Amusement parks want a ride that takes two people through free motion: swung, turned and hung upside down along a programmed path. It is to be a floor-mounted six-axis robot arm with two seats on its flange. Guests board from a platform, and the arm must be able to face any direction round its foot. The control cabinet, fence, platform and pedestal belong to the site.

If the supply fails, the arm must stay where it is and the riders must stay locked in. The failure of one lock must not free a rider. If the control fails, each swinging axis must still be stopped at the end of its travel.

The maker is an iron and aluminium foundry with a machine and welding shop. Its laser cuts steel up to 12.7 mm thick, and it cannot grind gear flanks.

| Subject | Target or limit |
|---|---|
| Yearly volume | 25 |
| Load on the flange, seats included | 500 kg |
| Riders | two of up to 100 kg, at up to 2 g |
| Rider's size | hips to 380 mm wide, belly to 340 mm deep |
| Flange's reach from the vertical axis | at least 2.6 m |
| Speed of turning and of lifting | at least 60°/s |
| Mass of arm and empty seats | at most 3,000 kg |
| Width of the seat unit at the platform | at most 1,400 mm |
| Pedestal | 1,200 mm square; eight M24 anchors at 478 mm radius, 9° each side of the diagonals; two 16 mm pins, 692 mm apart |
| Flange | ISO 9409-1, pitch circle 200 mm |
| Supply | 400 V three-phase; 24 V DC |
| Protection of electrical parts | IP65 |

**Design reasoning**

**What hangs on the shoulder**

I start with the load, because it sizes every joint behind it. Two riders of 100 kg and about 200 kg of seats make 400 kg, and the brief asks for 500. I take their centre 0.24 m ahead of the flange and 0.2 m off its axis. With 290 mm from wrist centre to flange, that is 0.57 m from the wrist centre.

For the reach I choose a 1,300 mm link arm and a 1,025 mm forearm on a shoulder 500 mm out from the vertical axis. The link arm never needs to go lower than 30° above level. There the flange reaches 0.500 + 1.126 + 1.025 + 0.290 = 2.94 m.

In that pose the payload gives the shoulder 500 × 9.81 × 2.72 m = 13.3 kN m. My estimate for wrist, forearm and link arm is another 11. An 8 kW servomotor (48 N m at rest) through a 260:1 cycloidal reducer at 85 % gives 10.6 kN m, so a bare drive would have to be 2.3 times as big. I add a hydropneumatic counterbalance between the column's tail and a crank on the link arm. An 80 mm piston with a 40 mm rod at 150 bar pulls 57 kN; on a lever of 0.26 m that is 14.8 kN m with the arm level, and slightly less at the lower stop. The drive is left with 10 to 11 kN m, which is all it has at rest. When the arm leans back the lever changes sides, so the cylinder still helps, unless the forearm reaches forward.

If the oil pressure is lost, the A2 brake must hold about 24 kN m. It gives 120 N m × 260 = 31 kN m.

A1 and A2 share motor and ratio, and so does A3. At 3,000 rpm they turn at 69°/s. A1 lifts nothing: its 28 kN m start torque against about 8,400 kg m² reaches full speed in under 0.4 s.

**The elbow, and a wrist driven from behind it**

With the forearm level, the payload alone loads A3 with 500 × 9.81 × 1.6 m = 7.8 kN m. Its reducer is rated at 7 for good and 18 in starts. The next size up weighs 63 kg more and would add 0.7 kN m at the shoulder, where nothing is left. I keep the smaller reducer, and the ride must pass through this pose without dwelling in it.

Three 22 kg motors at the wrist would add another 0.66 kN m to A3. They go behind the elbow instead, and drive through two tubes and a shaft, one inside the other. The A3 motor must leave that line free, so it sits 134 mm off its axis and drives a centre gear through a pinion. A needle bearing carries the pinion's stem, since the mesh pushes from one side only.

A4 and A5 take their power over toothed belts, two side by side. The motor's peak of 50 N m at the pulley's radius is 1.1 kN, and either belt bears it alone. The A6 motor stands in line behind a bellows coupling. At the wrist, bevel gears turn the corner and three spur gears in each cheek carry the drive to the A5 axis. We cannot grind flanks, so these gears are hobbed and case-hardened with 0.2 mm of backlash; the bevel gears are bought ground.

At the wrist's worst angle A4 and A5 each bear 500 × 9.81 × 0.57 = 2.8 kN m. A4's drive gives 3.0 at full speed. A5's reducer is rated at 2.6 for good and 6.5 in starts; with the real 400 kg it bears 2.2. A6 needs 1.0 kN m and has 1.9.

**Castings, and where iron is too heavy**

At 25 a year, welded boxes would need many fitted plates round the bearing seats, and pressure dies are out of the question. Sand castings give hollow links with their bosses in place. Base, column, link arm, fork and swing housing are ductile iron. The forearm is A356 with 18 mm walls, because iron with the same walls would weigh about 2.7 times as much, out at the elbow. Draft is 1.5° on most outer faces, and every seat has stock for machining.

**More than a full turn**

To face every direction without a dead sector, A1 turns 185° each way. A fixed stop would block it short of half a turn. So a pin on the column pushes a dog on a loose ring, and the ring itself may turn 35° each way. The stretched arm at full speed carries ½ × 8,400 × 1.21² = 6.1 kJ. A crush buffer of 140 kN over 45 mm takes 6.3 kJ with the drive cut. The 70 mm pin then sees 140 kN × 86 mm, or 360 MPa in bending, so it is 42CrMo4 and is renewed after a blow. A2 has the same pin and buffers. The A3 pin sits in aluminium, so its buffers are limited to 90 kN. A5 stops on polyurethane buffers.

The motor trunk and the data cable lie in a rolling loop inside a sheet drum round the base, then rise through the column's deck to a junction box. From there one corrugated conduit runs through the hollow link arm and loops round the elbow. Slip rings would also allow endless turning, but a programmed ride doesn't need it.

**Riders upside down**

A lap bar alone leaves the shoulders free when the seats hang inverted. Each seat therefore gets a padded yoke on square tube, hinged behind the neck. I count 2 kN at about 0.35 m as 700 N m on every swing, and design for 1,200.

Two locks stand at opposite ends of the hinge shaft. One is a locking gas spring, which holds at any angle. The other is a spring-loaded bolt in a toothed sector, with places at 0, 7.5 and 15° open. Both stay locked without power, and release power reaches them only through the platform's docking plug. Finer teeth would fit riders more closely but would be weaker. A sensor at the spring's lever gives a second signal that the restraint is closed.

The frame is three 76.2 mm square tubes, laser-cut ribs and bent brackets, welded together. The seats are thermoformed ABS on hoops of square tube, with moulded foam pads.

**Building and service**

The base takes its reducer, stop ring and half the drum before the column is lowered on. Link arm and motors follow. The forearm is built complete on the bench, with wrist, belts and hood, and bolted to the link arm as one unit. Then come boxes, the other drum half, counterbalance and gondola. The belts are tensioned by jack screws and checked through two windows. Gauge cartridges find each axis's zero.

**Check against the brief**

- Volume: 25 a year suits sand castings and bench assembly; met.
- Load of 500 kg: missed as a standing load. A3 and A5 exceed their life ratings at their worst angles, though standing still they stay under their start ratings. A4 has only 0.2 kN m in hand on an estimated centre, to be worked out with the swing housing's weight. A2 has no reserve at its lower stop, to be tested with ballast. Does the buyer need 500 kg to stand at these angles? Then A2, A3 and A5 need larger reducers and A2 a stronger motor; A3's must be checked with the wrist's weight. A stronger counterbalance would add to A2's load when the link arm leans back and the forearm reaches forward.
- Riders at 2 g: missed, for want of margin. Each lock is sized to hold 1,200 N m alone, which is to be tested. The margins are thin in the bought locks: the gas spring then bears 17.6 kN and holds 20, and the bolt bears 12.4 kN and is rated for 15. The shaft's 35 mm square is at 135 MPa in torsion, a factor of about 1.4 on yield, and both locks depend on that one shaft. Both locks must be bought stronger and the shaft made thicker, with sizes worked out to EN 13814; the bolts' case and the headrest's stay leave them under 10 mm and must make room, and the seat unit gets heavier. With 500 kg the arm falls short too: 2 g downward at full stretch asks A2 for up to 2 × 24.3 − 14 = 35 kN m, over its 28 in starts. Its reducer and motor must grow, or the path must be shown to avoid this.
- One lock failing: met in layout; the strength of the lock that is left stays open, as above. The ride starts only with the bolts home, so if the gas spring lets go, the lap bar can fall back only by the bolt's play in its gap, under 20 mm.
- Rider's size: hips met, 432 mm between the bolsters. About 380 mm for the belly on the last tooth; to be tested with people.
- Reach: met, 2.94 m at the lower stop.
- Speed: met in short moves, 69°/s. For good, A2 and A3 give only 5.6 kN m at that speed, less than the full load asks at full stretch. If the path's mean torque, still to be worked out, is higher, both need stronger motors.
- Any direction: met, 370° in all.
- Mass: 2,550 kg by estimate; to be weighed.
- Width: met, 1,245 mm over the gas springs.
- Pedestal: met; the foot is 1,050 mm across, with eight 25 mm holes at 478 mm radius, 9° off the diagonals, and 16 mm pin seats 692 mm apart.
- Flange: met in threads, pin, centring bore and rim. A rim of 246 mm would be 4 mm short of ISO 9409-1, so it is turned to 250 mm, and the A6 gauge's stem still passes it with 3.5 mm to spare.
- Supply failure: brakes and locks close by spring; to be tested.
- Control failure: missed on A4, and on A1 to A3 if the drive still pushes. A1, A2, A3 and A5 have stops, to be tested. A4 and A6 have none, though A4 swings the seats when the wrist is bent; no cable crosses either, so A6 may turn on. A4 must get a fixed stop with buffers, which holds it to less than half a turn each way; the blow they take has to be worked out. On A1 to A3 the motor's peak gives 150 N m × 260 × 0.85 = 33 kN m. That uses up over 100 of the 140 kN of A1's and A2's buffers, and its 120 kN on A3 exceeds the 90 there. With the drive cut, A1's buffer has 3 % in hand on an estimated inertia. Stronger buffers and pins must be sized. A5's stop block is meant for 41 kN, but its motor's peak gives 58, so it must be checked too.
- Supply: met, 400 V motors and 24 V brakes and locks.
- IP65: to be tested. The junction box is a sealed enclosure; the connector box is open below and relies on potted sockets. Motors, bolt actuators, release valves, sensors, pressure switch and docking socket must be ordered to IP65.

The stops do not keep the gondola off the arm or floor in every combination of angles. That task stays with the controller and needs the pedestal's height. If it fails, riders could be driven into either. I therefore make a separate safety controller in the site's cabinet a condition of delivery. It reads both channels of the converter board, cuts the drives and closes the brakes in time, also ahead of the end stops; the stopping distances have to be worked out.

**Thin locks and an A4 that swings freely**

The model that follows has no stronger locks, shaft and buffers, no A4 stop and no larger reducers. Locks and shaft, the A4 stop, the buffers of A1 to A3, A2's torque at 2 g and the safety controller's stopping distances hold up its release; the buyer's answer is needed before patterns are made.

design.py (build123d, millimetres) builds the pieces and their assembly, and ends with product, the parts list, where each made piece names the folder of its shop programs. Its other words: bodies: what moves as one, the first standing still; joins: how the copies of a body hold; joints: a tree, each at 0 in the pose drawn; loops: pins that close a linkage; couples: gears, screws, belts and cables; followers: pushed along until they touch; cables: drawn only; order: each copy with the way it comes from, and how far; show: about six seconds of the product at work; stands: false if it is held, hung or bolted down; mounted: what a wall, door or bench holds; pushed: stays until it is moved on; carries: the load of its use; yearly: how many are made in a year; spec: the ratings, loads, sizes and flows of such a product; drives: what moves each axis; tools: tool points with their payload. Part 1 of 6:

FILE: design.py
"""Two-seat passenger robot: a six-axis arm for 500 kg with a gondola on its flange.

Each link is drawn in its own frame: origin on its axis, x toward the next axis, y to the robot's left.
"""
import math
from bisect import bisect
from collections import defaultdict, namedtuple
from functools import cache
from itertools import accumulate

from build123d import *


# ---------------------------------------------------------------- ways to state places and holes
PITCH = {3: 0.5, 4: 0.7, 5: 0.8, 6: 1, 8: 1.25, 10: 1.5, 12: 1.75, 16: 2, 20: 2.5}
TAP_DRILL = {3: 2.5, 4: 3.3, 5: 4.2, 6: 5, 8: 6.8, 10: 8.5, 12: 10.2, 16: 14, 20: 17.5}
CLEARANCE = {3: 3.4, 4: 4.5, 5: 5.5, 6: 6.6, 8: 9, 10: 11, 12: 13.5, 16: 17.5, 20: 22}
WAYS = {"+X": (1, 0, 0), "-X": (-1, 0, 0), "+Y": (0, 1, 0), "-Y": (0, -1, 0), "+Z": (0, 0, 1), "-Z": (0, 0, -1)}

# mouths: planes that look out of the holes; seat: (diameter, height) of a spot face or counterbore that ends on the mouth
Holes = namedtuple("Holes", "name mouths d depth thread seat ream", defaults=(0, None, False))
# a round recess or bore, milled from the mouth's plane down
Bore = namedtuple("Bore", "name mouth d depth lead_in", defaults=(1,))


def sin(angle):
    return math.sin(math.radians(angle))


def cos(angle):
    return math.cos(math.radians(angle))


def polar(radius, angle, centre=(0, 0)):
    return centre[0] + radius * cos(angle), centre[1] + radius * sin(angle)


def circle(count, pcd, centre=(0, 0)):
    """A bolt circle that straddles both centre lines."""
    return [polar(pcd / 2, 360 * (k + 0.5) / count, centre) for k in range(count)]


def grid(us, vs):
    return [(u, v) for u in us for v in vs]


def spot(side, level, u=0, v=0):
    """The plane at a level that looks toward a side; u and v are the other two coordinates, in their order."""
    origin = {"X": (level, u, v), "Y": (u, level, v), "Z": (u, v, level)}[side[1]]
    return Plane(origin, (0, 1, 0) if side[1] == "X" else (1, 0, 0), WAYS[side])


def on(side, level, points):
    return [spot(side, level, *p) for p in points]


def radial(axis, level, radius, angle, centre=(0, 0)):
    """The plane that looks away from an axis, at a radius and angle about it."""
    origin = spot("+" + axis, level, *polar(radius, angle, centre)).origin
    return Plane(origin, WAYS["+" + axis], origin - spot("+" + axis, level, *centre).origin)


def tapped(name, mouths, size, thread, seat=None):
    return Holes(name, mouths, size, thread + 3 * PITCH[size], thread, seat)


def tapped_through(name, mouths, size, depth, seat=None):
    return Holes(name, mouths, size, depth + 4 * PITCH[size], depth + 2 * PITCH[size], seat)


def clear(name, mouths, size, depth, seat=None):
    return Holes(name, mouths, CLEARANCE[size], depth + 1, 0, seat)


def reamed(name, mouths, d, depth):
    return Holes(name, mouths, d, depth, ream=True)


# ---------------------------------------------------------------- axes
SHOULDER = (500, 1045)
LINK_LENGTH = 1300
FOREARM_LENGTH, FOREARM_DROP = 1025, -55
WRIST_LENGTH = 290
POSE = {"A1": 0, "A2": -35, "A3": 12, "A4": 0, "A5": 48, "A6": 180}
RANGE = {"A1": (-185, 185), "A2": (-130, -30), "A3": (-90, 100), "A4": (-350, 350), "A5": (-75, 75), "A6": (-350, 350)}
SPEED = {"A1": 69, "A2": 69, "A3": 69, "A4": 77, "A5": 76, "A6": 120}
STOCK, PARTING_STOCK, LIGHT_STOCK = 4, 5.5, 3  # on the machined faces of castings; at the parting of those that take draft; on small faces
DRAFT = 1.5
SLIP, TIGHT = 0.04, 0.02  # off and on a shaft's diameter
SPIGOT_PLAY, BEARING_FIT, PLASTIC_FIT = 0.16, 0.012, 0.08  # a turned spigot in a milled bore; a ball bearing's seats (k5, N7); plastic plugs
SEAT_PLAY = (0.12, 0.2)  # milled pilots, to 200 across and over
FINE_PLAY = 0.02
GASKET, GASKET_SHEET = 1, 1.2  # squeezed and free

# ---------------------------------------------------------------- bought units
# torques in N m: stall, for good at rest; rated, for good at 3000 rpm; peak; brake
Motor = namedtuple("Motor", "kw side flange spigot pcd screw shaft length cap cap_length angled stall rated peak brake kg")
MAIN_MOTOR = Motor(8, 192, 16, 180, 215, 12, 38, 300, 150, 60, False, 48, 25.5, 150, 120, 45)
WRIST_MOTOR = Motor(5, 155, 13, 130, 165, 10, 28, 260, 120, 52, True, 20, 16, 50, 36, 22)
MOTOR_SHAFT, BELT_MOTOR_SHAFT, MOTOR_SPIGOT = 80, 100, 8
PLUG_AT, PLUG_RISE, PLUG_SPREAD, PLUG_LENGTH = 0.68, 32, 30, 55
MOTOR_ORING, ORING_AT = (175, 3), 4.5

# z = 0 is the back of the case's flange; back, front and out are the case's ends and the output face
Reducer = namedtuple("Reducer", "ratio flange_d flange body_d back front out out_d race_d core_d case_bolts out_bolts kg")
Bolts = namedtuple("Bolts", "size points dowel", defaults=(None,))
REDUCERS = {
    "A1": Reducer(260, 570, 50, 470, 70, 145, 170, 420, 430, 366, Bolts(20, circle(20, 522)),
                  Bolts(20, [polar(160, side + a) for side in (60, 150, 240, 330) for a in (-22.5, -7.5, 7.5, 22.5)], polar(160, 15)), 245),
    "A2": Reducer(260, 490, 40, 410, 95, 70, 85, 360, 376, 316, Bolts(16, circle(20, 452)), Bolts(20, circle(16, 290), (145, 0)), 165),
    "A3": Reducer(260, 400, 35, 330, 85, 52, 68, 290, 302, 254, Bolts(16, circle(16, 366)), Bolts(20, circle(12, 230), (115, 0)), 102),
    "A4": Reducer(235, 284, 28, 236, 70, 38, 48, 220, 224, 190, Bolts(10, circle(16, 262)),
                  Bolts(16, [polar(95, side + a) for side in (90, 270) for a in (-36, -12, 12, 36)], (95, 0)), 34),
    "A5": Reducer(235, 240, 16, 200, 6, 91, 101, 176, 188, 170, Bolts(8, circle(24, 222)),
                  Bolts(12, [polar(75, 20 * k) for k in range(1, 18)], (75, 0)), 22),
    "A6": Reducer(150, 240, 16, 200, 65, 30, 40, 176, 184, 152, Bolts(8, circle(12, 222)), Bolts(10, circle(12, 150), (75, 0)), 22),
}
R1, R2, R3, R4, R5, R6 = REDUCERS.values()
# kN m at the output: for good, in starts and stops, and in an emergency stop
REDUCER_TORQUES = {"A1": (11, 28, 55), "A2": (11, 28, 55), "A3": (7, 18, 35), "A4": (3.1, 7.8, 15), "A5": (2.6, 6.5, 13), "A6": (2.6, 6.5, 13)}
HOLD_FLANGE = 8  # of the output, behind the rear main bearing
A5_HEAD_SINK = 3  # 17 screws at 72 kN give the A5 output 13.8 kN m by friction
SLEEVE_D, SLEEVE_LENGTH, STEM_D, PINION_D = 56, 82, 32, 40  # the input gear on a main motor's shaft
INPUT_REACH = {"A1": 192, "A2": 160, "A3": 202.5}  # from the motor's flange to the pinion's end
# the A3 reducer takes its motor off the axis, below the wrist's drive shafts: the pinion drives a centre gear under a cover on the case's back
A3_INPUT, GEAR_COVER = polar(134, -72), (98, 30, 17)  # the cover's two radii and its height
# the A3 pinion meshes on one side only, so a needle bearing in a boss on the cover carries its stem
PINION_BEARING, PINION_BOSS = (STEM_D, 47, 22), 22
# the sealed hole in each case's back, and the bores (diameter, from, to) in each output for what passes through
INPUT_SEALS = {"A2": (SLEEVE_D, 72, 8), "A3": (*PINION_BEARING[:2], 7)}
CASE_HOLE = {"A1": 0, "A2": INPUT_SEALS["A2"][1], "A3": 0, "A4": 70.1, "A5": 171, "A6": 27.1}
OUTPUT_BORES = {"A1": [(60, 127, 170), (42, 27, 127)], "A2": [(60, -90, -33), (42, -33, 35)], "A3": [],
                "A4": [(76.1, -60, -4), (44, -4, 48)], "A5": [(27.1, 0, 64), (36.1, 20, 40)], "A6": [(27.1, -60, 0)]}
DOWEL_D, DOWEL_LENGTH = 12, 24
# where a pilot or a dowel centres a piece, a diamond pin sets its angle: the pin's head, and the diagonals of the rhombus that relieves it to two lands
DIAMOND_HEAD, DIAMOND_RELIEF = 11.9, (9, 15)
Key = namedtuple("Key", "width height seat length")
# DIN 6885 A, and its low form in the tubes
SMALL_KEY, LARGE_KEY, WIDE_KEY = Key(6, 6, 3.5, 20), Key(10, 6, 3.7, 22), Key(18, 7, 4.8, 32)
MAIN_KEY, WRIST_KEY = Key(10, 8, 5, 56), Key(8, 7, 4, 56)
KEY_NAMES = {SMALL_KEY: "Small key", LARGE_KEY: "Large key", WIDE_KEY: "Wide key"}
BEARINGS = {"6204": (20, 47, 14), "6010": (50, 80, 16), "61912": (60, 85, 13), "61824": (120, 150, 16)}
NEEDLES = {"HK2020": (20, 26, 20), "NK38": (38, 48, 20)}
SEALED = ("61912", "HK2020")
THRUST_BEARING, SHIM_RING = (20.1, 35, 6), (60.1, 67.5, 3)
BUFFER_D, BUFFER_HEIGHT, BUFFER_STUD = 40, 20, 10
# a zeroing gauge reaches through one link; its pin feels a notch in what is fixed to the next
GAUGE_THREAD, GAUGE_STEM, GAUGE_GAP, GAUGE_SEAT = 8, 6, 2, 22
GAUGES = {"Short zeroing gauge": 38, "Zeroing gauge": 56, "Long zeroing gauge": 85}
SHORT_GAUGE, GAUGE, LONG_GAUGE = GAUGES.values()
NOTCHES = {"A1": (228, -45), "A2": (198, 270), "A3": (160, 90), "A4": (116, 90)}  # radius and angle on the reducer's case
PLUG_THREAD, NIPPLE_LENGTH = 12, 24
# A1 to A3: a pin with a crush buffer on each side meets a lug. On A1 and A2, 140 kN is more than the motor's peak, and over 45 mm takes 6.3 kJ,
# the stretched arm at full speed; the pin then bears 360 MPa. Buffer and pin are renewed after a blow
CRUSH_D, CRUSH_HEIGHT, CRUSH_STROKE = 60, 70, 45
# diameter and kN; A3 swings less mass and its pin sits in aluminium, so it has the slimmer buffers
CRUSH_BUFFERS = {"Crush buffer": (CRUSH_D, 140), "Slim crush buffer": (48, 90)}
STOP_D, STOP_LENGTH, STOP_DEPTH, STOP_FLATS, STOP_BUFFER_AT = 70, 110, 90, 56, 86
STOP_COLLAR, STOP_SCREWS, STOP_BOSS_R, STOP_CORE, STOP_CORE_DEPTH = (112, 12), circle(4, 93), 65, 62, 100
STOP_FLAT_FROM = STOP_BUFFER_AT - CRUSH_D / 2 - 2
STOP_GAP = STOP_FLATS / 2 + CRUSH_HEIGHT + 3  # from a stop pin's centre at the end of the range to a lug's face


def bearing_seat(size):
    return BEARINGS[size][1] - BEARING_FIT


def unit_seat(d):
    return d + SEAT_PLAY[d > 200]


def fine_seat(d):
    return d + FINE_PLAY


def stop_seat(mouth, angle):
    """The seat of a stop pin that stands at an angle about its axis; the mouth's x is the way that the pin travels."""
    return Bore("stop pin's seat", Plane(mouth.location * Rot(0, 0, angle + 90)), unit_seat(STOP_D), STOP_DEPTH + 2)


def stop_holes(seat):
    return tapped("stop pin", [Plane(seat.mouth.location * Pos(*point)) for point in STOP_SCREWS], 8, 20)


def case_holes(reducer, side, level, centre=(0, 0), engaged=2):
    size, points, _ = reducer.case_bolts
    return tapped("reducer case", on(side, level, [(u + centre[0], v + centre[1]) for u, v in points]), size, engaged * size)


def case_radius(reducer):
    return math.hypot(*reducer.case_bolts.points[0])


def case_dowel(reducer, side, level, centre=(0, 0)):
    return reamed("reducer case dowel", on(side, level, [polar(case_radius(reducer), 0, centre)]), DOWEL_D, 15)


def motor_holes(motor, side, level, depth, centre=(0, 0)):
    return tapped_through("motor", on(side, level, circle(4, motor.pcd, centre)), motor.screw, depth)


def gauge_hole(mouth, depth, sunk=0):
    return Holes("zeroing gauge", [mouth], GAUGE_THREAD, depth, 12, (GAUGE_SEAT, sunk) if sunk else None)


def notch(mouth):
    return Holes("zeroing notch", [mouth], 5, 1.5)


def buffer_holes(mouths):
    return tapped("buffers", mouths, BUFFER_STUD, 14)


# ---------------------------------------------------------------- base
FOOT_R, BASE_TOP, BASE_TOP_R = 525, 400, 347
DRUM_R, DRUM_SHEET, DRUM_FROM, DRUM_TO, DRUM_GAP = 433, 1.9, 127, 570, 14
DRUM_ARC = 180 - DRUM_GAP - 0.2
DRUM_SCREWS, DRUM_SCREW_Z = [DRUM_ARC * f for f in (-0.45, -0.15, 0.15, 0.45)], 143
DRUM_TURNS = [(180 - DRUM_GAP) / 2, -(180 - DRUM_GAP) / 2]
DRUM_ANGLES = [turn + a for turn in DRUM_TURNS for a in DRUM_SCREWS]
# a hoop ties the drum's upper edge and steadies the connector box
HOOP_BAR, HOOP_Z, HOOP_ARC = (12.7, 19.05), 546, (91, 449)
HOOP_HOLES = {
    "drum": tapped_through("drum", [radial("Z", HOOP_Z, DRUM_R, a) for a in DRUM_ANGLES], 6, HOOP_BAR[0]),
    "stay": tapped_through("box stay", [radial("Z", HOOP_Z, DRUM_R, 180)], 8, HOOP_BAR[0]),
}
# a corner is (u, v), or (u, v, r) where it is rounded, or (u, v, -c) where it is chamfered
BASE_SECTION = [(FOOT_R, -STOCK), (FOOT_R - 2, 72, 20), (438, 122, -3), (437, 160, -2), (415, 160, -2), (413, 112, -7), (356, 112, -10),
                (BASE_TOP_R, BASE_TOP + STOCK), (0, BASE_TOP + STOCK), (0, -STOCK)]
BASE_ROOM = [(0, -60), (329, -60), (333, -STOCK), (324, 354, -16), (232, 354, -3), (231, BASE_TOP + STOCK), (227, 450), (0, 450)]
FOOT_ROOM = [(362, -60), (358, -STOCK), (361, 88, -8), (440, 88, -6), (500, 52, -5), (502, -STOCK), (498, -60)]
ANCHORS = [polar(478, corner + a) for corner in (45, 135, 225, 315) for a in (-9, 9)]  # for M24
ANCHOR_BOSS_R, ANCHOR_POCKET_R, ANCHOR_SEAT = 42, 29, 48
FOOT_RIBS, FOOT_RIB = 8, [(345, -10), (510, -10), (510, 10), (345, 10)]
BOX_X, BOX_LUG = -510, [(-514, -95, 6), (-488, -95, 6), (-488, 95, 6), (-514, 95, 6)]
BOX_LUG_FROM, BOX_LUG_TO, BOX_SCREWS = 78, 128, grid((-60, 0, 60), (104,))
TRAIL_R, TRAIL_PINS = 315, (0, 120, 240)
BASE_BORE = Bore("A1 reducer seat", spot("+Z", BASE_TOP), unit_seat(R1.body_d), 48)
# a hose leads from the bottom of the A1 reducer to a plug behind the connector box
DRAIN_ANGLE, DRAIN_Z, DRAIN_WALL = 171, 195, (327, 354)
A1_DRAIN = polar(150, DRAIN_ANGLE)
BASE_PINS = [Bore("locating pin's seat", mouth, 16, 25) for mouth in on("-Z", 0, [(0, 346), (0, -346)])]
BASE_HOLES = {
    "anchors": Holes("anchors", on("+Z", ANCHOR_SEAT, ANCHORS), 25, ANCHOR_SEAT + STOCK + 1, seat=(50, 6)),
    "case": case_holes(R1, "+Z", BASE_TOP),
    "case dowel": case_dowel(R1, "+Z", BASE_TOP),
    "drain": tapped_through("oil drain", [radial("Z", DRAIN_Z, DRAIN_WALL[1], DRAIN_ANGLE)], PLUG_THREAD, DRAIN_WALL[1] - DRAIN_WALL[0]),
    "trail": tapped("trailing stop", on("+Z", BASE_TOP, [polar(TRAIL_R, a) for a in TRAIL_PINS]), 20, 30),
    "drum": tapped_through("drum", [radial("Z", DRUM_SCREW_Z, DRUM_R, a) for a in DRUM_ANGLES], 6, 19),
    "earth": tapped_through("earth screw", [radial("Z", DRUM_SCREW_Z, DRUM_R, 180)], 8, 19),
    "box": tapped("connector box", on("-X", BOX_X, BOX_SCREWS), 8, 14),
}
# the trailing stop lets A1 pass half a turn each way
TRAIL_PLATE, TRAIL_OUT, TRAIL_SLOT, TRAIL_PLAY = 38.1, 365, 27, 2
TRAIL_RECESS, TRAIL_LAND = 39, 19  # the screws' heads run sunk in the ring, and the stop pin passes over them
# the dog is a wedge, whose faces a buffer meets square when it is half crushed
DOG_BAR, DOG_R, DOG_LEAN = (63.5, 76.2), 323, 25
DOG_HALF = (DOG_R * sin(DOG_LEAN) - STOP_FLATS / 2 - CRUSH_HEIGHT + CRUSH_STROKE / 2) / cos(DOG_LEAN)
TRAIL_SWING = RANGE["A1"][1] - 180 + DOG_LEAN + 5
# connector box
BOX_SHEET, BOX_BEND, BOX_HALF, BOX_DEPTH, BOX_FROM, BOX_TO = 3.04, 4, 125, 88, 132, 566
BOX_ROOF, BOX_TONGUE = 70, 85
STAY_LENGTH = -BOX_X - DRUM_R
Socket = namedtuple("Socket", "z flange shell depth window screws")
MOTOR_SOCKET = Socket(270, (43, 140), (43, 120, 5), 29, (35, 112), grid((-16, 16), (-65, 65)))  # bulkhead housing of a heavy-duty connector, size 24 B
DATA_SOCKET = Socket(450, (35, 35), (23, 23, 11), 25, (21, 21), grid((-14.15, 14.15), (-14.15, 14.15)))  # M23 circular connector, flange 35
LUG_THICKNESS, LUG_REACH, EARTH_WIRE = 1.2, 27, 6  # ring lugs on 10 mm2

# ---------------------------------------------------------------- column
COLUMN_SEAT, COLUMN_RIM = BASE_TOP + R1.out, 562
DECK_R, DECK_UNDER, DECK_TOP, DECK_LIP = 480, 592, 620, 576
A1_MOTOR_Z = 622
DECK_SECTION = [(86, A1_MOTOR_Z + STOCK), (128, A1_MOTOR_Z + STOCK), (134, DECK_TOP), (DECK_R - 1, DECK_TOP, 14), (DECK_R, DECK_UNDER), (DECK_R - 0.5, DECK_LIP, -2), (456, DECK_LIP, -2),
                (452, DECK_UNDER, -5), (240, DECK_UNDER, -8), (235, COLUMN_RIM - STOCK), (206, COLUMN_RIM - STOCK), (205, COLUMN_SEAT - STOCK),
                (134, COLUMN_SEAT - STOCK), (128, DECK_UNDER, -5), (86, DECK_UNDER)]
BOSS_R, BOSS_FACE, A2_MOTOR_Y = 255, 10, 138
BOSS_SECTION = [(0, BOSS_FACE - STOCK), (BOSS_R, BOSS_FACE - STOCK), (BOSS_R + 4, 201), (BOSS_R, 420, 8), (238, 420, 8), (234, 362, 12), (196, 362, 12), (191, 440, 9),
                (160, 440), (0, 440)]
BOSS_ROOM = [(0, -20), (201, -20), (201, 46), (210, 52), (210, 112, -10), (86, 112), (86, A2_MOTOR_Y + STOCK), (130, A2_MOTOR_Y + STOCK), (138, 134),
             (233, 134, -12), (233, 340, -12), (168, 340, -4), (170, 450), (0, 450)]
BOSS_NOTCH, NOTCH_FROM, RIM_GAP = (251, 287), 305, (132, 251)  # angles about A2
WALL_Y = (190, 212)
TAIL_X, TAIL_Y, TAIL_TOP, TAIL_WALL = (-505, -385), (-250, 290), 972, 22
TAIL_POCKET = [(TAIL_X[0] + TAIL_WALL, TAIL_Y[0] + TAIL_WALL, 10), (TAIL_X[1] + 5, TAIL_Y[0] + TAIL_WALL), (TAIL_X[1] + 5, WALL_Y[0]), (TAIL_X[1] - TAIL_WALL, WALL_Y[0]),
               (TAIL_X[1] - TAIL_WALL, TAIL_Y[1] - TAIL_WALL, 10), (TAIL_X[0] + TAIL_WALL, TAIL_Y[1] - TAIL_WALL, 10)]
RIB, CORE_DRAFT = 25, 1  # at the root
# each rib: three points on its upper edge
RIBS = [[(356, 1255), (0, 1062), (-400, TAIL_TOP)], [(325, 1022), (-34, 890), (-400, 845)], [(425, 852), (100, 760), (-280, 706)]]
RIB_REACH = [(-400, 100), (600, 100), (600, 420), (330, 420), (-400, 290)]
LOW_RIB_REACH = [(-290, 100), (600, 100), (600, 430), (400, 430), (0, 340, 600), (-290, WALL_Y[1] - 2)]
STRUT, STRUT_Y = [(590, 815), (345, DECK_TOP - 6), (313, DECK_TOP - 6), (575, 828)], (BOSS_FACE + 6, 310)
CREASE = [(255, DECK_TOP - 6), (277, DECK_TOP - 6), (277, 1000), (255, 1000)]
FIN, FIN_Y = [(420, 1270), (400, 1345, 40), (352, 1350), (335, 1392, 22), (285, 1378, 22), (280, 1325), (205, 1262, 60), (138, 1095, 16), (300, 1150)], (150, 180)
FIN_EYE = (312, 1350)
DECK_PADS, DECK_PAD = [polar(425, angle) for angle in (56, 100)], (42, 14)  # radius and height
RIB_BOSS, RIB_BOSS_TO = [(-192, 812, 8), (-136, 816, 8), (-136, 858, 8), (-192, 852, 8)], 325
# a buttress and a bracket lead the counterbalance's 57 kN from the tail into the hub and the wall
GUSSET = [(-390, DECK_TOP - 6), (200, DECK_TOP - 6), (60, 700), (-390, 950)]
TAIL_BRACKET, TAIL_BRACKET_Z = [(-395, 110), (-345, 165, 90), (-270, WALL_Y[0] + 5), (-395, WALL_Y[0] + 5)], (TAIL_TOP - 40, TAIL_TOP - 4)
# counterbalance pivots
PIVOT, PIVOT_FACE, PIVOT_D, PIVOT_DEPTH, PIVOT_BOSS_R = (-470, 970), -276, 60, 80, 60
CRANK = polar(270, 95)
A2_STOP_R, A2_STOP_ANGLE = 305, 206
A2_STOP = polar(A2_STOP_R, A2_STOP_ANGLE, SHOULDER)
# the junction box holds the converter board and the motor terminals
JBOX_X, JBOX_Y, JBOX_HEIGHT, JBOX_WALL, JBOX_LID = (-373, -193), (-215, 125), 110, 4, 6
JBOX_FEET, JBOX_POSTS, JBOX_EARTH = grid((JBOX_X[0] - 6.5, JBOX_X[1] + 6.5), (-92, 90)), grid((JBOX_X[0] + 10, JBOX_X[1] - 10), (-205, 115)), (-345, -105)
DECK_GLAND, ARM_GLAND, MOTOR_GLANDS, GLAND_Z = (-335, -168), (-275, 685), (-165, -130, -50, -14, 40), 644
GLAND_THREADS, GLAND_PITCH = (25, 25, 16, 16, 16), 1.5
CLAMP_AT, CLAMP_SCREWS, CLAMP_FOOT = (-40, -435), grid((-34, 34), (0,)), 8  # holds the arm conduit on the deck
# the arm conduit is NW 48: its eight cables fill 42 % of the bore
CONDUIT, CONDUIT_THREAD, GLAND_WINDOW, FLOOR_THREAD, FLOOR_GLAND = 54.5, 63, 110, 50, 40
A1_FILLER = (0, -114)  # the oil runs down through the reducer's output
CABLE_WINDOW, CREASE_WINDOW = (335, 720), 110
TERMINALS_AT, TERMINALS_HALF, TERMINALS_HEIGHT, TERMINAL_SCREWS = (-262, -148), 17, 34, grid((0,), (-52, 52))  # insert frame, size 24 B
BOARD_AT, BOARD_SIZE, BOARD_THICK, BOARD_SCREWS, STANDOFF = (-288, 0), (110, 160), 1.6, grid((-49, 49), (-74, 0, 74)), 12
BOARD_PLUGS = {"data": (-30, -60), "A1": (46, MOTOR_GLANDS[2]), "A2": (46, MOTOR_GLANDS[4]), "A3": (-22, -30), "A4": (-22, 0), "A5": (-22, 30), "A6": (-22, 60),
               "switch": (46, MOTOR_GLANDS[3])}
COLUMN_BORES = {
    "pilot": Bore("A1 pilot", spot("-Z", COLUMN_RIM), fine_seat(R1.out_d), COLUMN_SEAT - COLUMN_RIM),
    "A1 motor": Bore("A1 motor seat", spot("+Z", A1_MOTOR_Z), fine_seat(MAIN_MOTOR.spigot), 32),
    "A2": Bore("A2 reducer seat", spot("-Y", BOSS_FACE, *SHOULDER), fine_seat(R2.body_d), 42),
    "A2 motor": Bore("A2 motor seat", spot("+Y", A2_MOTOR_Y, *SHOULDER), fine_seat(MAIN_MOTOR.spigot), 28),
    "pivot": Bore("pivot pin seat", spot("-Y", PIVOT_FACE, *PIVOT), PIVOT_D, 92),
    "A1 stop": stop_seat(spot("-Z", COLUMN_RIM, TRAIL_R, 0), 0),
    "A2 stop": stop_seat(spot("-Y", BOSS_FACE, *A2_STOP), A2_STOP_ANGLE),
}
COLUMN_HOLES = {
    "output": clear("A1 output", on("+Z", DECK_TOP - 2, R1.out_bolts.points), 20, 48, (34, 4)),
    "dowel": reamed("A1 dowel", on("-Z", COLUMN_SEAT, [R1.out_bolts.dowel]), DOWEL_D, 15),
    "A1 motor": motor_holes(MAIN_MOTOR, "+Z", A1_MOTOR_Z, 30),
    "A1 stop": stop_holes(COLUMN_BORES["A1 stop"]),
    "case": case_holes(R2, "-Y", BOSS_FACE, SHOULDER),
    "case dowel": case_dowel(R2, "-Y", BOSS_FACE, SHOULDER),
    "A2 motor": motor_holes(MAIN_MOTOR, "+Y", A2_MOTOR_Y, 26, SHOULDER),
    "A2 stop": stop_holes(COLUMN_BORES["A2 stop"]),
    "box": tapped("junction box", on("+Z", DECK_TOP, JBOX_FEET), 6, 14),
    "clamp": tapped("conduit clamp", on("+Z", DECK_TOP, [(CLAMP_AT[0] + x, CLAMP_AT[1] + y) for x, y in CLAMP_SCREWS]), 8, 14),
    "harness": Holes("harness", on("+Z", DECK_TOP, [DECK_GLAND]), FLOOR_THREAD, 30),
    "filler": tapped_through("oil filler", on("+Z", A1_MOTOR_Z, [A1_FILLER]), PLUG_THREAD, A1_MOTOR_Z - DECK_UNDER),
    "pads": tapped("transport lugs", on("+Z", DECK_TOP + DECK_PAD[1], DECK_PADS), 16, 24),
    "gauge": gauge_hole(spot("+Z", BASE_TOP + R1.front + GAUGE_GAP + GAUGE, *polar(*NOTCHES["A1"])), 44, 19),
}
GUARD_R, GUARD_SHEET = 164, 3.04
GUARD_SCREWS = circle(4, 170)

# ---------------------------------------------------------------- link arm
HUB_SEAT, HEAD_SEAT, LINK_PILOT = BOSS_FACE - R2.out, -208, 10
LINK_PARTING, LINK_WALL = -245, 18
HEAD = (LINK_LENGTH, 0)
# along the arm: x, half depth, and how far its inner and outer faces lie to the right
LINK_ROWS = [(40, 238, 130, 262), (150, 232, 100, 348), (290, 220, 96, 424), (450, 204, 130, 432), (620, 190, 188, 425), (850, 170, 202, 405),
             (1020, 164, 206, 386), (1170, 176, 208, 364)]
LINK_FULLNESS, LINK_ROOM_X = (2.4, 3), (110, 1150)
HUB_R, HUB_OUT, HUB_FLOOR, HUB_DISH_R = 250, -256, -120, 229
HEAD_R, HEAD_OUT, HEAD_FLOOR, HEAD_DISH_R, HEAD_TIP = 230, -394, -252, 208, (1005, 0, 52)
CRANK_FROM = -116
A3_STOP_R, A3_STOP_ANGLE = 275, 22
LUG_LENGTH, LUG_THICK, LUG_ROOT, LUG_SLOPE = 70, 45, 125, 0.1
# where each stop pin stands at the ends of its range, the way round in which the lug lies, and how far in its root and its nose reach
LINK_LUGS = [((0, 0), A2_STOP_R, A2_STOP_ANGLE + end, way, -70, -46) for end, way in zip(RANGE["A2"], (-1, 1))]
LINK_LUGS += [(HEAD, A3_STOP_R, A3_STOP_ANGLE - end, way, -200, -200) for end, way in zip(RANGE["A3"], (1, -1))]
LINK_BORES = {
    "hub": Bore("A2 pilot", spot("+Y", HUB_SEAT + LINK_PILOT), unit_seat(R2.out_d), LINK_PILOT),
    "head": Bore("A3 pilot", spot("+Y", HEAD_SEAT + LINK_PILOT, *HEAD), unit_seat(R3.out_d), LINK_PILOT),
    "crank": Bore("crank pin seat", spot("-Y", PIVOT_FACE, *CRANK), PIVOT_D, 92),
}
LINK_HOLES = {
    "hub": clear("A2 output", on("-Y", HUB_FLOOR + 2, R2.out_bolts.points), 20, 43, (34, 4)),
    "head": clear("A3 output", on("-Y", HEAD_FLOOR + 2, [(x + LINK_LENGTH, z) for x, z in R3.out_bolts.points]), 20, 42, (34, 4)),
    "hub dowel": reamed("A2 dowel", on("+Y", HUB_SEAT, [R2.out_bolts.dowel]), DOWEL_D, 15),
    "head dowel": reamed("A3 dowel", on("+Y", HEAD_SEAT, [(LINK_LENGTH + R3.out_bolts.dowel[0], 0)]), DOWEL_D, 15),
    "A2 gauge": gauge_hole(spot("-Y", HUB_FLOOR + 2, -NOTCHES["A2"][0], 0), GAUGE - 2, 4),
    "A3 gauge": gauge_hole(spot("-Y", HEAD_FLOOR + 2, *polar(*NOTCHES["A3"], HEAD)), GAUGE - 2, 4),
    "vent": Holes("vent", on("+Y", -134, [(490, 20)]), 25, 36),
}

# ---------------------------------------------------------------- counterbalance: 80 mm piston, 40 mm rod
# charged to 150 bar with the link arm level, it pulls 57 kN and gives 14.8 kN m; with 500 kg the A2 drive is left 10.6 kN m at most
BALANCE_Y, EYE_R, EYE_WIDTH = -310, 55, 60
BARREL_R, BARREL_FROM, BARREL_TO, PISTON_R, ROD_R, ROD_LENGTH = 52, 45, 580, 40, 20, 610
VESSEL_R, VESSEL_NECK, VESSEL_END, VESSEL_RISE, VESSEL_SPREAD = 64, 75, 495, 145, 68
MANIFOLD, MANIFOLD_HALF, BARREL_BORE, PORT_AT = (505, 555), 28, (90, 545), 538
VESSEL_THREAD, FITTING_THREAD, PORT_DEPTH = 20, 12, 14
VESSEL_PORTS = on("-X", MANIFOLD[0], grid((-VESSEL_SPREAD, VESSEL_SPREAD), (VESSEL_RISE,)))
GAUGE_PORT, SWITCH_PORT = spot("-Y", -VESSEL_SPREAD - MANIFOLD_HALF, PORT_AT, VESSEL_RISE), spot("+Z", VESSEL_RISE + MANIFOLD_HALF, PORT_AT)
SWITCH_HEIGHT = 42
PIVOT_COLLAR = (72, 3.5)

# ---------------------------------------------------------------- forearm
SHAFTS = (0, FOREARM_DROP)
FORK_BACK = -335
FOREARM_BACK, FOREARM_FRONT, FOREARM_WALL = -210, FOREARM_LENGTH + FORK_BACK - R4.out, 18
A3_FACE, A3_MOTOR_Y = HEAD_SEAT + R3.out, 135
# x, half height, half width, fullness
FOREARM_ROWS = [(-222, 262, 126, 3.2), (-160, 258, 126, 3.1), (-50, 246, 127, 2.9), (60, 222, 131, 2.7), (180, 186, 137, 2.4), (300, 162, 142, 2.15),
                (460, 148, 143, 2), (654, 142, 142, 2)]
FOREARM_ROOM_X = (-180, 596)
ELBOW_SECTION = [(0, A3_FACE - STOCK), (201, A3_FACE - STOCK), (205, 0), (200, 55, 60), (140, 118, 40), (0, 118)]
ELBOW_ROOM = [(0, -195), (159, -195), (161, A3_FACE - STOCK), (161, -100), (170, -94), (185, -60, -7), (185, 45, -15), (130, 100, -8), (0, 100)]
MOTOR_BOSS = [(0, 0), (141, 0), (137, A3_MOTOR_Y + STOCK, 6), (0, A3_MOTOR_Y + STOCK)]
MOTOR_ROOM = [(0, 0), (123, 0), (121, 112, -6), (86, 112), (86, A3_MOTOR_Y + STOCK), (84, 190), (0, 190)]
ELBOW_BOLT_RING = [(171, -130), (204, -130), (204, -100), (196, -92), (171, -92)]
BELT_WINDOW = (88, 232, 80)  # half width, half height, corner
BULKHEAD, BULKHEAD_Y, BULKHEAD_FACE, BULKHEAD_PAD = (-136, -113), -52, -132, 146
A3_STOP, STOP_BOSS_TO = polar(A3_STOP_R, A3_STOP_ANGLE), -28
HOSE_AT, HOSE_BOSS_R, HOSE_FACE, HOSE_HOLE, HOSE_SCREWS = (392, 8), 48, 148, 63, grid((-41, 41), (0,))
PLATE_SIZE, PLATE_THICK = (123, 258, 115), 20
PLATE_SCREWS, PLATE_POSTS, PLATE_DOWELS = grid((-106, 106), (-130, -40, 40, 130)), grid((-104, 104), (-85, 85)), [(106, 0), (-106, 0)]
# A4 and A5 each have two belts side by side, and either bears the motor's peak of 1.1 kN alone
BELT_CENTRES, PULLEY_TEETH, BELT_PITCH, BELT_WIDTH = 176, 36, 8, 12
PULLEY_R, PULLEY_FLANGE, BELT_TRACK = PULLEY_TEETH * BELT_PITCH / 2 / math.pi - 0.7, 2, BELT_WIDTH + 0.5
PULLEY_WIDTH = 3 * PULLEY_FLANGE + 2 * BELT_TRACK
PULLEY_HUB, PULLEY_LENGTH, A4_PULLEY_HUB, A5_PULLEY_HUB, PULLEY_LIP = 56, 51, 78, 14, 3
PULLEY_SCREW, A5_PULLEY_SCREW = (spot("+Y", PULLEY_HUB / 2, 0, z) for z in (41, 8 - A5_PULLEY_HUB))
# their motors stand on slides, which two jack screws draw outward before they are clamped; the belts are seen and their tension
# is measured through a window each
SLIDE_THICK, SLIDE_TRAVEL, SLIDE_SCREWS, SLIDE_EAR, PULLEY_PASS = 12.7, 6, grid((-89, 89), (0,)), (17, 30), 122
SLIDE_JACKS = tapped_through("jack screws", [spot("+Y", SLIDE_EAR[1], x, SLIDE_THICK / 2) for x, _ in SLIDE_SCREWS], 6, SLIDE_EAR[1] - SLIDE_TRAVEL - 4)
WINDOW_D, WINDOW_FACE, WINDOW_SEAT, (LOWER_WINDOW, UPPER_WINDOW) = 50, 118, 60, [(-176, FOREARM_DROP + z) for z in (-80, 80)]
# a plug closes the upper window, and a round lid the lower one
LID_R, LID_THICK, LID_FACE, LID_SCREWS = 74, 18, 127, grid((18,), (-44, 44))
LID_SECTION = [(0, -10), (WINDOW_D / 2 - SLIP, -10, -1), (WINDOW_D / 2 - SLIP, 0), (LID_R, 0), (LID_R, LID_THICK, 15), (0, LID_THICK)]
LID_HOLES = clear("to the forearm", on("+Z", LID_THICK - 7, LID_SCREWS), 6, LID_THICK - 7, (11, 7))
SLIDE_TAPS = tapped_through("motor", on("+Z", SLIDE_THICK, circle(4, WRIST_MOTOR.pcd)), WRIST_MOTOR.screw, SLIDE_THICK)
SLIDE_SEAT = Bore("motor seat", spot("+Z", SLIDE_THICK), unit_seat(WRIST_MOTOR.spigot), SLIDE_THICK)
BELT_PLANES = {"A5": FOREARM_BACK + 2, "A4": FOREARM_BACK + 35}
# two thrust bearings locate the A6 shaft on the A5 tube; a bellows coupling takes up the forearm's growth, and its rear set screw is reached through the spacer
COUPLING_D, COUPLING_LENGTH, COUPLING_HUBS = 50, 90, (30, 23)
COUPLING_FROM = BELT_PLANES["A5"] - A5_PULLEY_HUB - THRUST_BEARING[2] - COUPLING_LENGTH
COUPLING_SCREWS = on("+Y", COUPLING_D / 2, grid((0,), (COUPLING_HUBS[0] / 2, COUPLING_LENGTH - COUPLING_HUBS[1] / 2)))
SPACER_D, SPACER_LENGTH = 184, 102
FOREARM_BORES = {
    "A3": Bore("A3 reducer seat", spot("-Y", A3_FACE), fine_seat(R3.body_d), 46),
    "motor": Bore("A3 motor seat", spot("+Y", A3_MOTOR_Y, *A3_INPUT), fine_seat(MAIN_MOTOR.spigot), 26),
    "window": Bore("belt window", spot("+Y", LID_FACE, *LOWER_WINDOW), unit_seat(WINDOW_D), 45),
    "A4": Bore("A4 reducer seat", spot("+X", FOREARM_FRONT, *SHAFTS), fine_seat(R4.body_d), 48),
    "bearing": Bore("shaft bearing seat", spot("-X", BULKHEAD_FACE, *SHAFTS), fine_seat(BEARINGS["61912"][1]), BEARINGS["61912"][2]),
    "stop": stop_seat(spot("-Y", A3_FACE, *A3_STOP), A3_STOP_ANGLE),
}

FOREARM_HOLES = {
    "A3": case_holes(R3, "-Y", A3_FACE, engaged=2.4),
    "A3 dowel": case_dowel(R3, "-Y", A3_FACE),
    "motor": motor_holes(MAIN_MOTOR, "+Y", A3_MOTOR_Y, 26, A3_INPUT),
    "A4": case_holes(R4, "+X", FOREARM_FRONT, SHAFTS, 2.5),
    "A4 dowel": case_dowel(R4, "+X", FOREARM_FRONT, SHAFTS),
    "plate": tapped("motor plate", on("-X", FOREARM_BACK, [(y, z + FOREARM_DROP) for y, z in PLATE_SCREWS]), 10, 22),
    "dowels": reamed("motor plate dowels", on("-X", FOREARM_BACK, [(y, z + FOREARM_DROP) for y, z in PLATE_DOWELS]), DOWEL_D, 15),
    "stop": stop_holes(FOREARM_BORES["stop"]),
    "keepers": tapped_through("bearing keepers", on("-X", BULKHEAD_FACE, [(0, FOREARM_DROP + z) for z in (-56, 56)]), 8, BULKHEAD[1] - BULKHEAD_FACE),
    **{f"{side} holder": tapped("conduit holder", on(side, way * HOSE_FACE, [(HOSE_AT[0] + x, HOSE_AT[1] + z) for x, z in HOSE_SCREWS]), 5, 10) for side, way in (("+Y", 1), ("-Y", -1))},
    "hose left": Holes("harness", on("+Y", HOSE_FACE, [HOSE_AT]), HOSE_HOLE, 70),
    "hose right": Holes("harness", on("-Y", -HOSE_FACE, [HOSE_AT]), HOSE_HOLE, 70),
    "window": Holes("belt window", on("+Y", WINDOW_FACE, [UPPER_WINDOW]), WINDOW_D, 36, seat=(WINDOW_SEAT, 10)),
    "lid": tapped("belt lid", on("+Y", LID_FACE, [(LOWER_WINDOW[0] + x, LOWER_WINDOW[1] + z) for x, z in LID_SCREWS]), 6, 16),
}
BELT_MOTORS = [(0, BELT_CENTRES), (0, -BELT_CENTRES)]
PLATE_BORES = [Bore("spacer seat", spot("+Z", PLATE_THICK), unit_seat(WRIST_MOTOR.spigot), PLATE_THICK),
               *(Bore("way for the pulley", spot("+Z", PLATE_THICK, *place), PULLEY_PASS, PLATE_THICK) for place in BELT_MOTORS)]
PLATE_HOLES = {
    "screws": clear("to the forearm", on("+Z", PLATE_THICK, PLATE_SCREWS), 10, PLATE_THICK),
    "motors": tapped_through("motors", on("+Z", PLATE_THICK, circle(4, WRIST_MOTOR.pcd) + [(x, y) for x, _ in SLIDE_SCREWS for _, y in BELT_MOTORS]), 10, PLATE_THICK),
    "posts": tapped_through("hood posts", on("+Z", PLATE_THICK, PLATE_POSTS), 8, PLATE_THICK),
    "dowels": reamed("dowels", on("+Z", PLATE_THICK, PLATE_DOWELS), DOWEL_D, PLATE_THICK + 2),
}
SPACER_SECTION = [(56, -MOTOR_SPIGOT, -1), (WRIST_MOTOR.spigot / 2 - SLIP, -MOTOR_SPIGOT, -1), (WRIST_MOTOR.spigot / 2 - SLIP, 0), (SPACER_D / 2, 0, -1),
                  (SPACER_D / 2, SPACER_LENGTH, -1), (SLIDE_SEAT.d / 2, SPACER_LENGTH, -1), (SLIDE_SEAT.d / 2, 6), (56, 6)]
SPACER_HOLES = [clear("motor screws", on("+Z", SPACER_LENGTH, circle(4, WRIST_MOTOR.pcd)), 10, SPACER_LENGTH),
                Holes("key for the set screw", [radial("Z", FOREARM_BACK - PLATE_THICK - COUPLING_FROM - COUPLING_SCREWS[0].origin.Z, SPACER_D / 2, 0)], 11, 32)]
HOOD_ROWS = [(-600, 342, 178, 2.9), (-420, 319, 175, 3), (-260, 297, 168, 3.2), (-100, 276, 158, 3.2)]
HOOD_BACK, HOOD_FRONT, HOOD_WALL, HOOD_EDGE = HOOD_ROWS[0][0], -130, 5, 24
HOOD_CUTS = {"+Y": (-135, -62, 236), "-Y": (0, 0, 222)}  # round the A3 motor and its cables, and round the reducer
POST_FLATS, POST_LENGTH = 19.05, FOREARM_BACK - PLATE_THICK - HOOD_BACK - HOOD_WALL
HOOD_HOLES = clear("posts", on("-X", HOOD_BACK, [(y, z + FOREARM_DROP) for y, z in PLATE_POSTS]), 8, HOOD_WALL)
HOOD_VENTS = Holes("vents", on("+Y", 150, [(-455, 205), (-515, 213)]), 16, 40)

# ---------------------------------------------------------------- wrist
# the gears run in oil, filled at one cover's plug and drained at the other's; flange joints and through threads take a liquid sealant
MODULE, TEETH, BACKLASH = 3, 38, 0.2
GEAR_STEP = MODULE * TEETH
APEX = -2 * GEAR_STEP  # where the drive shafts turn the corner
Mitre = namedtuple("Mitre", "module teeth face")
LARGE_MITRE, SMALL_MITRE, MITRE_BACK = Mitre(3, 28, 14), Mitre(2.5, 22, 12), 54
CHEEK_R, CHEEK_IN, CHEEK_OUT, CHEEK_SEAT, NECK_R, FORK_PILOT = 135, 114, 160, 135, 128, 6
FORK_WEB, FORK_SCREW_SEAT = -297, -305
FORK_SHOULDER = [(0, -360), (NECK_R, -360), (NECK_R, -334, 8), (166, -312, 45), (189, -245, 220), (212.5, 0), (212.5, 150), (0, 150)]
CROSS_TUBE = [(0, -120), (76, -120), (74, -92, -3), (62, -84, -4), (62, 84, -4), (74, 92, -3), (76, 120), (0, 120)]
CROSS_ROOM = [(0, -205), (54, -205), (56.5, -165), (56.5, -116), (41, -116), (41, -58), (48, -52), (48, 52), (41, 58), (41, 116), (56.5, 116), (56.5, 165), (54, 205), (0, 205)]
CARTRIDGE_D, CARTRIDGE_FLANGE_D, CARTRIDGE_SEAT, CARTRIDGE_END, CARTRIDGE_BOLTS = 90, 120, 112, 152, circle(6, 105)
GEAR_FROM, GEAR_TO = 162, 182
A5_SEAT = CHEEK_SEAT + R5.flange
TRUNNION_SEAL = (120, 140, 12)  # DIN 3760
SUPPORT_FACE = CHEEK_SEAT + BEARINGS["61824"][2]
# a cover is flush with its cheek and rounded all over; its screws lie sunk in its edge
COVER_OUTLINE, COVER_ROOM = [(0, 0, CHEEK_R), (-212, 0, 96)], [(0, 0, 106), (APEX, 0, 68)]
GEAR_ROOM, COVER_HEIGHT, COVER_EDGE, COVER_SEAT = 33, 45, 38, 11
COVER_SCREWS = [polar(128, a) for a in (35, -35, 100, -100)] + [polar(89, a, COVER_OUTLINE[1]) for a in (130, -130)]
COVER_DOWELS, COVER_DOWEL = grid((-130,), (-99, 99)), (6, 16)
COVER_PLUG, IDLER_BOSS, VALVE_ANGLE = (-30, 0), 20, 55
# the idler's pin is a light press in a thick boss, and a screw draws it home
IDLER_BOSS_SECTION = [(0, IDLER_BOSS - LIGHT_STOCK), (18.5, IDLER_BOSS - LIGHT_STOCK), (19, IDLER_BOSS + 4), (28, GEAR_ROOM + 1), (0, GEAR_ROOM + 1)]
SUPPORT_WASHER = (20.1, 27, 2)
# a block with a buffer on each edge of the right cheek stops the swing housing's ear, and bears the drive's peak of 41 kN
BLOCK_THICK, BLOCK_Y, BLOCK_SEAT, BLOCK_BACK, BLOCK_FOOT, BLOCK_SCREWS = 31.75, -143, 136, -132, 22, (-62, -89, -116)
EAR_HALF, EAR_R, EAR_GAUGE_Y = 25, 161, -147
BLOCK_BUFFER = polar(EAR_HALF + BUFFER_HEIGHT + 3, RANGE["A5"][1] + 90, polar(EAR_R, RANGE["A5"][1]))
BLOCK_OUTLINE = [(BLOCK_BACK, BLOCK_SEAT), (-12, BLOCK_SEAT), (*polar(-BUFFER_D / 2, RANGE["A5"][1], BLOCK_BUFFER), 6), (*polar(BUFFER_D / 2, RANGE["A5"][1], BLOCK_BUFFER), 3),
                 (*polar(30, 180, polar(BUFFER_D / 2, RANGE["A5"][1], BLOCK_BUFFER)), 14), (BLOCK_SCREWS[0] + 17, BLOCK_SEAT + BLOCK_FOOT, 4), (BLOCK_BACK, BLOCK_SEAT + BLOCK_FOOT, 3)]
BLOCK_HOLES = {
    "screws": clear("to the fork", on("+Y", BLOCK_SEAT + BLOCK_FOOT, grid(BLOCK_SCREWS, (BLOCK_THICK / 2,))), 16, BLOCK_FOOT),
    "buffer": tapped("buffer", [Plane((*BLOCK_BUFFER, BLOCK_THICK / 2), (0, 0, 1), polar(1, RANGE["A5"][1] - 90))], BUFFER_STUD, 14),
}
A6_GAUGE = polar(131.5, 45)
INPUT_RING = (58, APEX - FORK_BACK)
SWING_R, SWING_RIGHT, SWING_LEFT, SWING_SEAT = 114, -CARTRIDGE_SEAT, 110, A5_SEAT - R5.out
A6_SEAT, TOOL_THICK, TOOL_PILOT = WRIST_LENGTH - 28 - R6.out, 34, 6
NOSE_R = 122
NOSE_SECTION = [(0, 40), (96, 40), (109, 120, 60), (110, 186, 6), (NOSE_R, 197, 4), (NOSE_R, 240), (0, 240)]
SWING_ROOM = [(0, -160), (39, -160), (41, -116), (41, -58), (60, -58, -3), (62, -92, -5), (98, -92, -8), (98, 16, -5), (58, 16, -3), (56, SWING_SEAT + STOCK),
              (84, SWING_SEAT + STOCK), (84, 60), (98.5, 60), (98.5, 116), (96, 160), (0, 160)]
NOSE_ROOM = [(0, 20), (34, 20), (34, 116, -4), (96, 120, -10), (96, 230), (94, 275), (0, 280)]
SWING_EAR = [(141, -166, 5), (232, -166), (232, -100), (141, -100)]

FORK_BORES = {
    "A5 flange": Bore("A5 flange recess", spot("+Y", CHEEK_OUT), R5.flange_d + 2, CHEEK_OUT - CHEEK_SEAT),
    "A5": Bore("A5 reducer seat", spot("+Y", CHEEK_SEAT), unit_seat(R5.body_d), 24),
    "bearing": Bore("support bearing seat", spot("-Y", -CHEEK_OUT), bearing_seat("61824"), CHEEK_OUT - CHEEK_SEAT),
    "seal": Bore("seal seat", spot("-Y", -CHEEK_SEAT), TRUNNION_SEAL[1], TRUNNION_SEAL[2]),
    "left recess": Bore("cartridge recess", spot("+Y", CHEEK_OUT, APEX), CARTRIDGE_FLANGE_D + 1, CHEEK_OUT - CARTRIDGE_SEAT),
    "left": Bore("cartridge seat", spot("+Y", CARTRIDGE_SEAT, APEX), CARTRIDGE_D, 60),
    "right recess": Bore("cartridge recess", spot("-Y", -CHEEK_OUT, APEX), CARTRIDGE_FLANGE_D + 1, CHEEK_OUT - CARTRIDGE_SEAT),
    "right": Bore("cartridge seat", spot("-Y", -CARTRIDGE_SEAT, APEX), CARTRIDGE_D, 60),
    "pilot": Bore("A4 pilot", spot("-X", FORK_BACK - FORK_PILOT), unit_seat(R4.out_d), FORK_PILOT),
    "ring recess": Bore("input ring recess", spot("-X", FORK_BACK), 117, 6),
    "ring": Bore("input ring seat", spot("-X", FORK_BACK + 6), 100, 45),
}
FORK_HOLES = {
    "output": clear("A4 output", on("+X", FORK_SCREW_SEAT, R4.out_bolts.points), 16, FORK_SCREW_SEAT - FORK_BACK, (26, 14)),
    "dowel": reamed("A4 dowel", on("-X", FORK_BACK, [R4.out_bolts.dowel]), DOWEL_D, 15),
    "case": tapped_through("reducer case", on("+Y", CHEEK_SEAT, R5.case_bolts.points), 8, CHEEK_SEAT - CHEEK_IN),
    **{f"{side} cartridge": tapped("cartridge", on(side, way * CARTRIDGE_SEAT, [(x + APEX, z) for x, z in CARTRIDGE_BOLTS]), 6, 13) for side, way in (("+Y", 1), ("-Y", -1))},
    **{f"{side} cover": tapped("cover", on(side, way * CHEEK_OUT, COVER_SCREWS), 6, 16) for side, way in (("+Y", 1), ("-Y", -1))},
    **{f"{side} dowels": reamed("cover dowels", on(side, way * CHEEK_OUT, COVER_DOWELS), COVER_DOWEL[0], 10) for side, way in (("+Y", 1), ("-Y", -1))},
    "keepers": tapped("bearing keepers", on("-Y", -SUPPORT_FACE, grid((0,), (-87, 87))), 8, 15, (32, CHEEK_OUT - SUPPORT_FACE)),
    **{f"{side} block": tapped("stop block", on(side, way * BLOCK_SEAT, grid(BLOCK_SCREWS, (BLOCK_Y,))), 16, 26) for side, way in (("+Z", 1), ("-Z", -1))},
    "gauge": gauge_hole(spot("+X", FORK_SCREW_SEAT, *polar(*NOTCHES["A4"])), SHORT_GAUGE, 14),
    "notch": notch(spot("+X", CHEEK_R, EAR_GAUGE_Y)),
    "valve": tapped_through("relief valve", [radial("Y", (CHEEK_SEAT + CHEEK_OUT) / 2, CHEEK_R, VALVE_ANGLE)], PLUG_THREAD, CHEEK_R - R5.flange_d / 2 - 1),
}
SWING_BORES = {
    "pocket": Bore("room for the A5 reducer", spot("+Y", SWING_LEFT), R5.body_d + 5, SWING_LEFT - SWING_SEAT - 6),
    "pilot": Bore("A5 pilot", spot("+Y", SWING_SEAT + 6), unit_seat(R5.out_d), 6),
    "cartridge": Bore("cartridge seat", spot("-Y", SWING_RIGHT), CARTRIDGE_D, 56),
    "A6": Bore("A6 reducer seat", spot("+X", A6_SEAT), unit_seat(R6.body_d), R6.back + 2),
}
SWING_HOLES = {
    "output": tapped("A5 output", on("+Y", SWING_SEAT, R5.out_bolts.points), R5.out_bolts.size, 25),
    "dowel": reamed("A5 dowel", on("+Y", SWING_SEAT, [R5.out_bolts.dowel]), DOWEL_D, 13),
    "cartridge": tapped("cartridge", on("-Y", SWING_RIGHT, CARTRIDGE_BOLTS), 6, 13),
    "case": case_holes(R6, "+X", A6_SEAT),
    "gauge": gauge_hole(spot("+X", A6_SEAT, EAR_GAUGE_Y), A6_SEAT - SWING_EAR[0][0] + 2),
    "notch": notch(spot("+X", A6_SEAT, -math.hypot(*A6_GAUGE))),
}
COVER_HOLES = {
    "screws": clear("to the fork", on("+Z", COVER_SEAT, COVER_SCREWS), 6, COVER_SEAT, (16, COVER_HEIGHT - COVER_SEAT)),
    "dowels": reamed("dowels", on("-Z", 0, COVER_DOWELS), COVER_DOWEL[0], 10),
    "plug": tapped_through("oil plug", on("+Z", COVER_HEIGHT - 3, [COVER_PLUG]), PLUG_THREAD, COVER_HEIGHT - GEAR_ROOM - 3, (20, 3)),
    "idler": clear("idler pin", on("+Z", COVER_HEIGHT - 1, [(-GEAR_STEP, 0)]), 8, 8, (16, 1)),
}
IDLER_SEAT = Bore("idler pin seat", spot("-Z", IDLER_BOSS, -GEAR_STEP), 20 - TIGHT, 19, 0.5)

BORE_6204, _, WIDE_6204 = BEARINGS["6204"]
SEAT_6204 = bearing_seat("6204")
CARTRIDGE_SECTION = [(SEAT_6204 / 2, MITRE_BACK, -0.5), (CARTRIDGE_D / 2 - SLIP / 2, MITRE_BACK, -1), (CARTRIDGE_D / 2 - SLIP / 2, CARTRIDGE_SEAT),
                     ((CARTRIDGE_FLANGE_D + BEARING_FIT) / 2, CARTRIDGE_SEAT, -0.5), ((CARTRIDGE_FLANGE_D + BEARING_FIT) / 2, CARTRIDGE_END, -1), (SEAT_6204 / 2, CARTRIDGE_END, -0.5),
                     (SEAT_6204 / 2, CARTRIDGE_END - WIDE_6204), (20.5, CARTRIDGE_END - WIDE_6204), (20.5, MITRE_BACK + WIDE_6204), (SEAT_6204 / 2, MITRE_BACK + WIDE_6204)]
CARTRIDGE_HOLES = clear("screws", on("+Z", CARTRIDGE_END - 5, CARTRIDGE_BOLTS), 6, 35, (11, 5))
SEAT_R, GEAR_SEAT_R = (BORE_6204 + BEARING_FIT) / 2, BORE_6204 / 2 - SLIP / 2
CROSS_SHAFT_SECTION = [(0, 26), (SEAT_R, 26, -1), (SEAT_R, MITRE_BACK + WIDE_6204), (12.5, MITRE_BACK + WIDE_6204), (12.5, CARTRIDGE_END - WIDE_6204),
                       (SEAT_R, CARTRIDGE_END - WIDE_6204), (SEAT_R, CARTRIDGE_END), (GEAR_SEAT_R, CARTRIDGE_END + 1), (GEAR_SEAT_R, GEAR_TO - 0.5, -1), (0, GEAR_TO - 0.5)]
MITRE_KEY, GEAR_KEY = 42, 167  # the middles of the keys, from the apex
CROSS_SHAFT_END = tapped("end screw", [spot("+Z", GEAR_TO - 0.5)], 8, 16)
TIP_R = MODULE * (TEETH + 2) / 2
GEAR_SECTION = [(BORE_6204 / 2, CARTRIDGE_END, -0.5), (13.5, CARTRIDGE_END), (13.5, CARTRIDGE_END + 2), (20, CARTRIDGE_END + 2, -1), (20, GEAR_FROM, 1.5),
                (TIP_R, GEAR_FROM), (TIP_R, GEAR_TO), (BORE_6204 / 2, GEAR_TO, -0.5)]
IDLER_FACE = CHEEK_OUT + GASKET + IDLER_BOSS - SUPPORT_WASHER[2]
IDLER_SECTION = [(SEAT_6204 / 2, GEAR_FROM, -0.5), (TIP_R, GEAR_FROM), (TIP_R, GEAR_TO), (20.5, GEAR_TO), (20.5, IDLER_FACE), (SEAT_6204 / 2, IDLER_FACE)]
IDLER_PIN_SECTION = [(0, GEAR_FROM), (13.5, GEAR_FROM, -0.5), (13.5, IDLER_FACE - WIDE_6204), (SEAT_R, IDLER_FACE - WIDE_6204),
                     (SEAT_R, IDLER_FACE + 20, -1), (0, IDLER_FACE + 20)]
IDLER_PIN_TAP = tapped("end screw", [spot("+Z", IDLER_PIN_SECTION[-1][1])], 8, 16)
INPUT_SEAL, ANVIL_WAY = (38, 62, 7), 59  # DIN 3760; a sleeve passes the seal's shoulder and backs the bearing's inner ring while the bevel gear is pressed in
INPUT_RING_SECTION = [(bearing_seat("6010") / 2, INPUT_RING[0], -0.5), (50 + TIGHT, INPUT_RING[0], -1), (50 + TIGHT, INPUT_RING[1] - 6), (58, INPUT_RING[1] - 6), (58, INPUT_RING[1], -0.5),
                      (INPUT_SEAL[1] / 2, INPUT_RING[1], -0.5), (INPUT_SEAL[1] / 2, INPUT_RING[1] - INPUT_SEAL[2]), (ANVIL_WAY / 2, INPUT_RING[1] - INPUT_SEAL[2]), (ANVIL_WAY / 2, 94),
                      (35, 94), (35, 74), (bearing_seat("6010") / 2, 74)]
# tool flange after ISO 9409-1: pitch circle 200, M12, a 12 mm pin hole, centring bore 125
TOOL_R, TOOL_CENTRE, TOOL_BOLTS, TOOL_PIN = 125, (125, 8), [polar(100, 90 + 30 * k) for k in range(1, 12)], (0, 100)
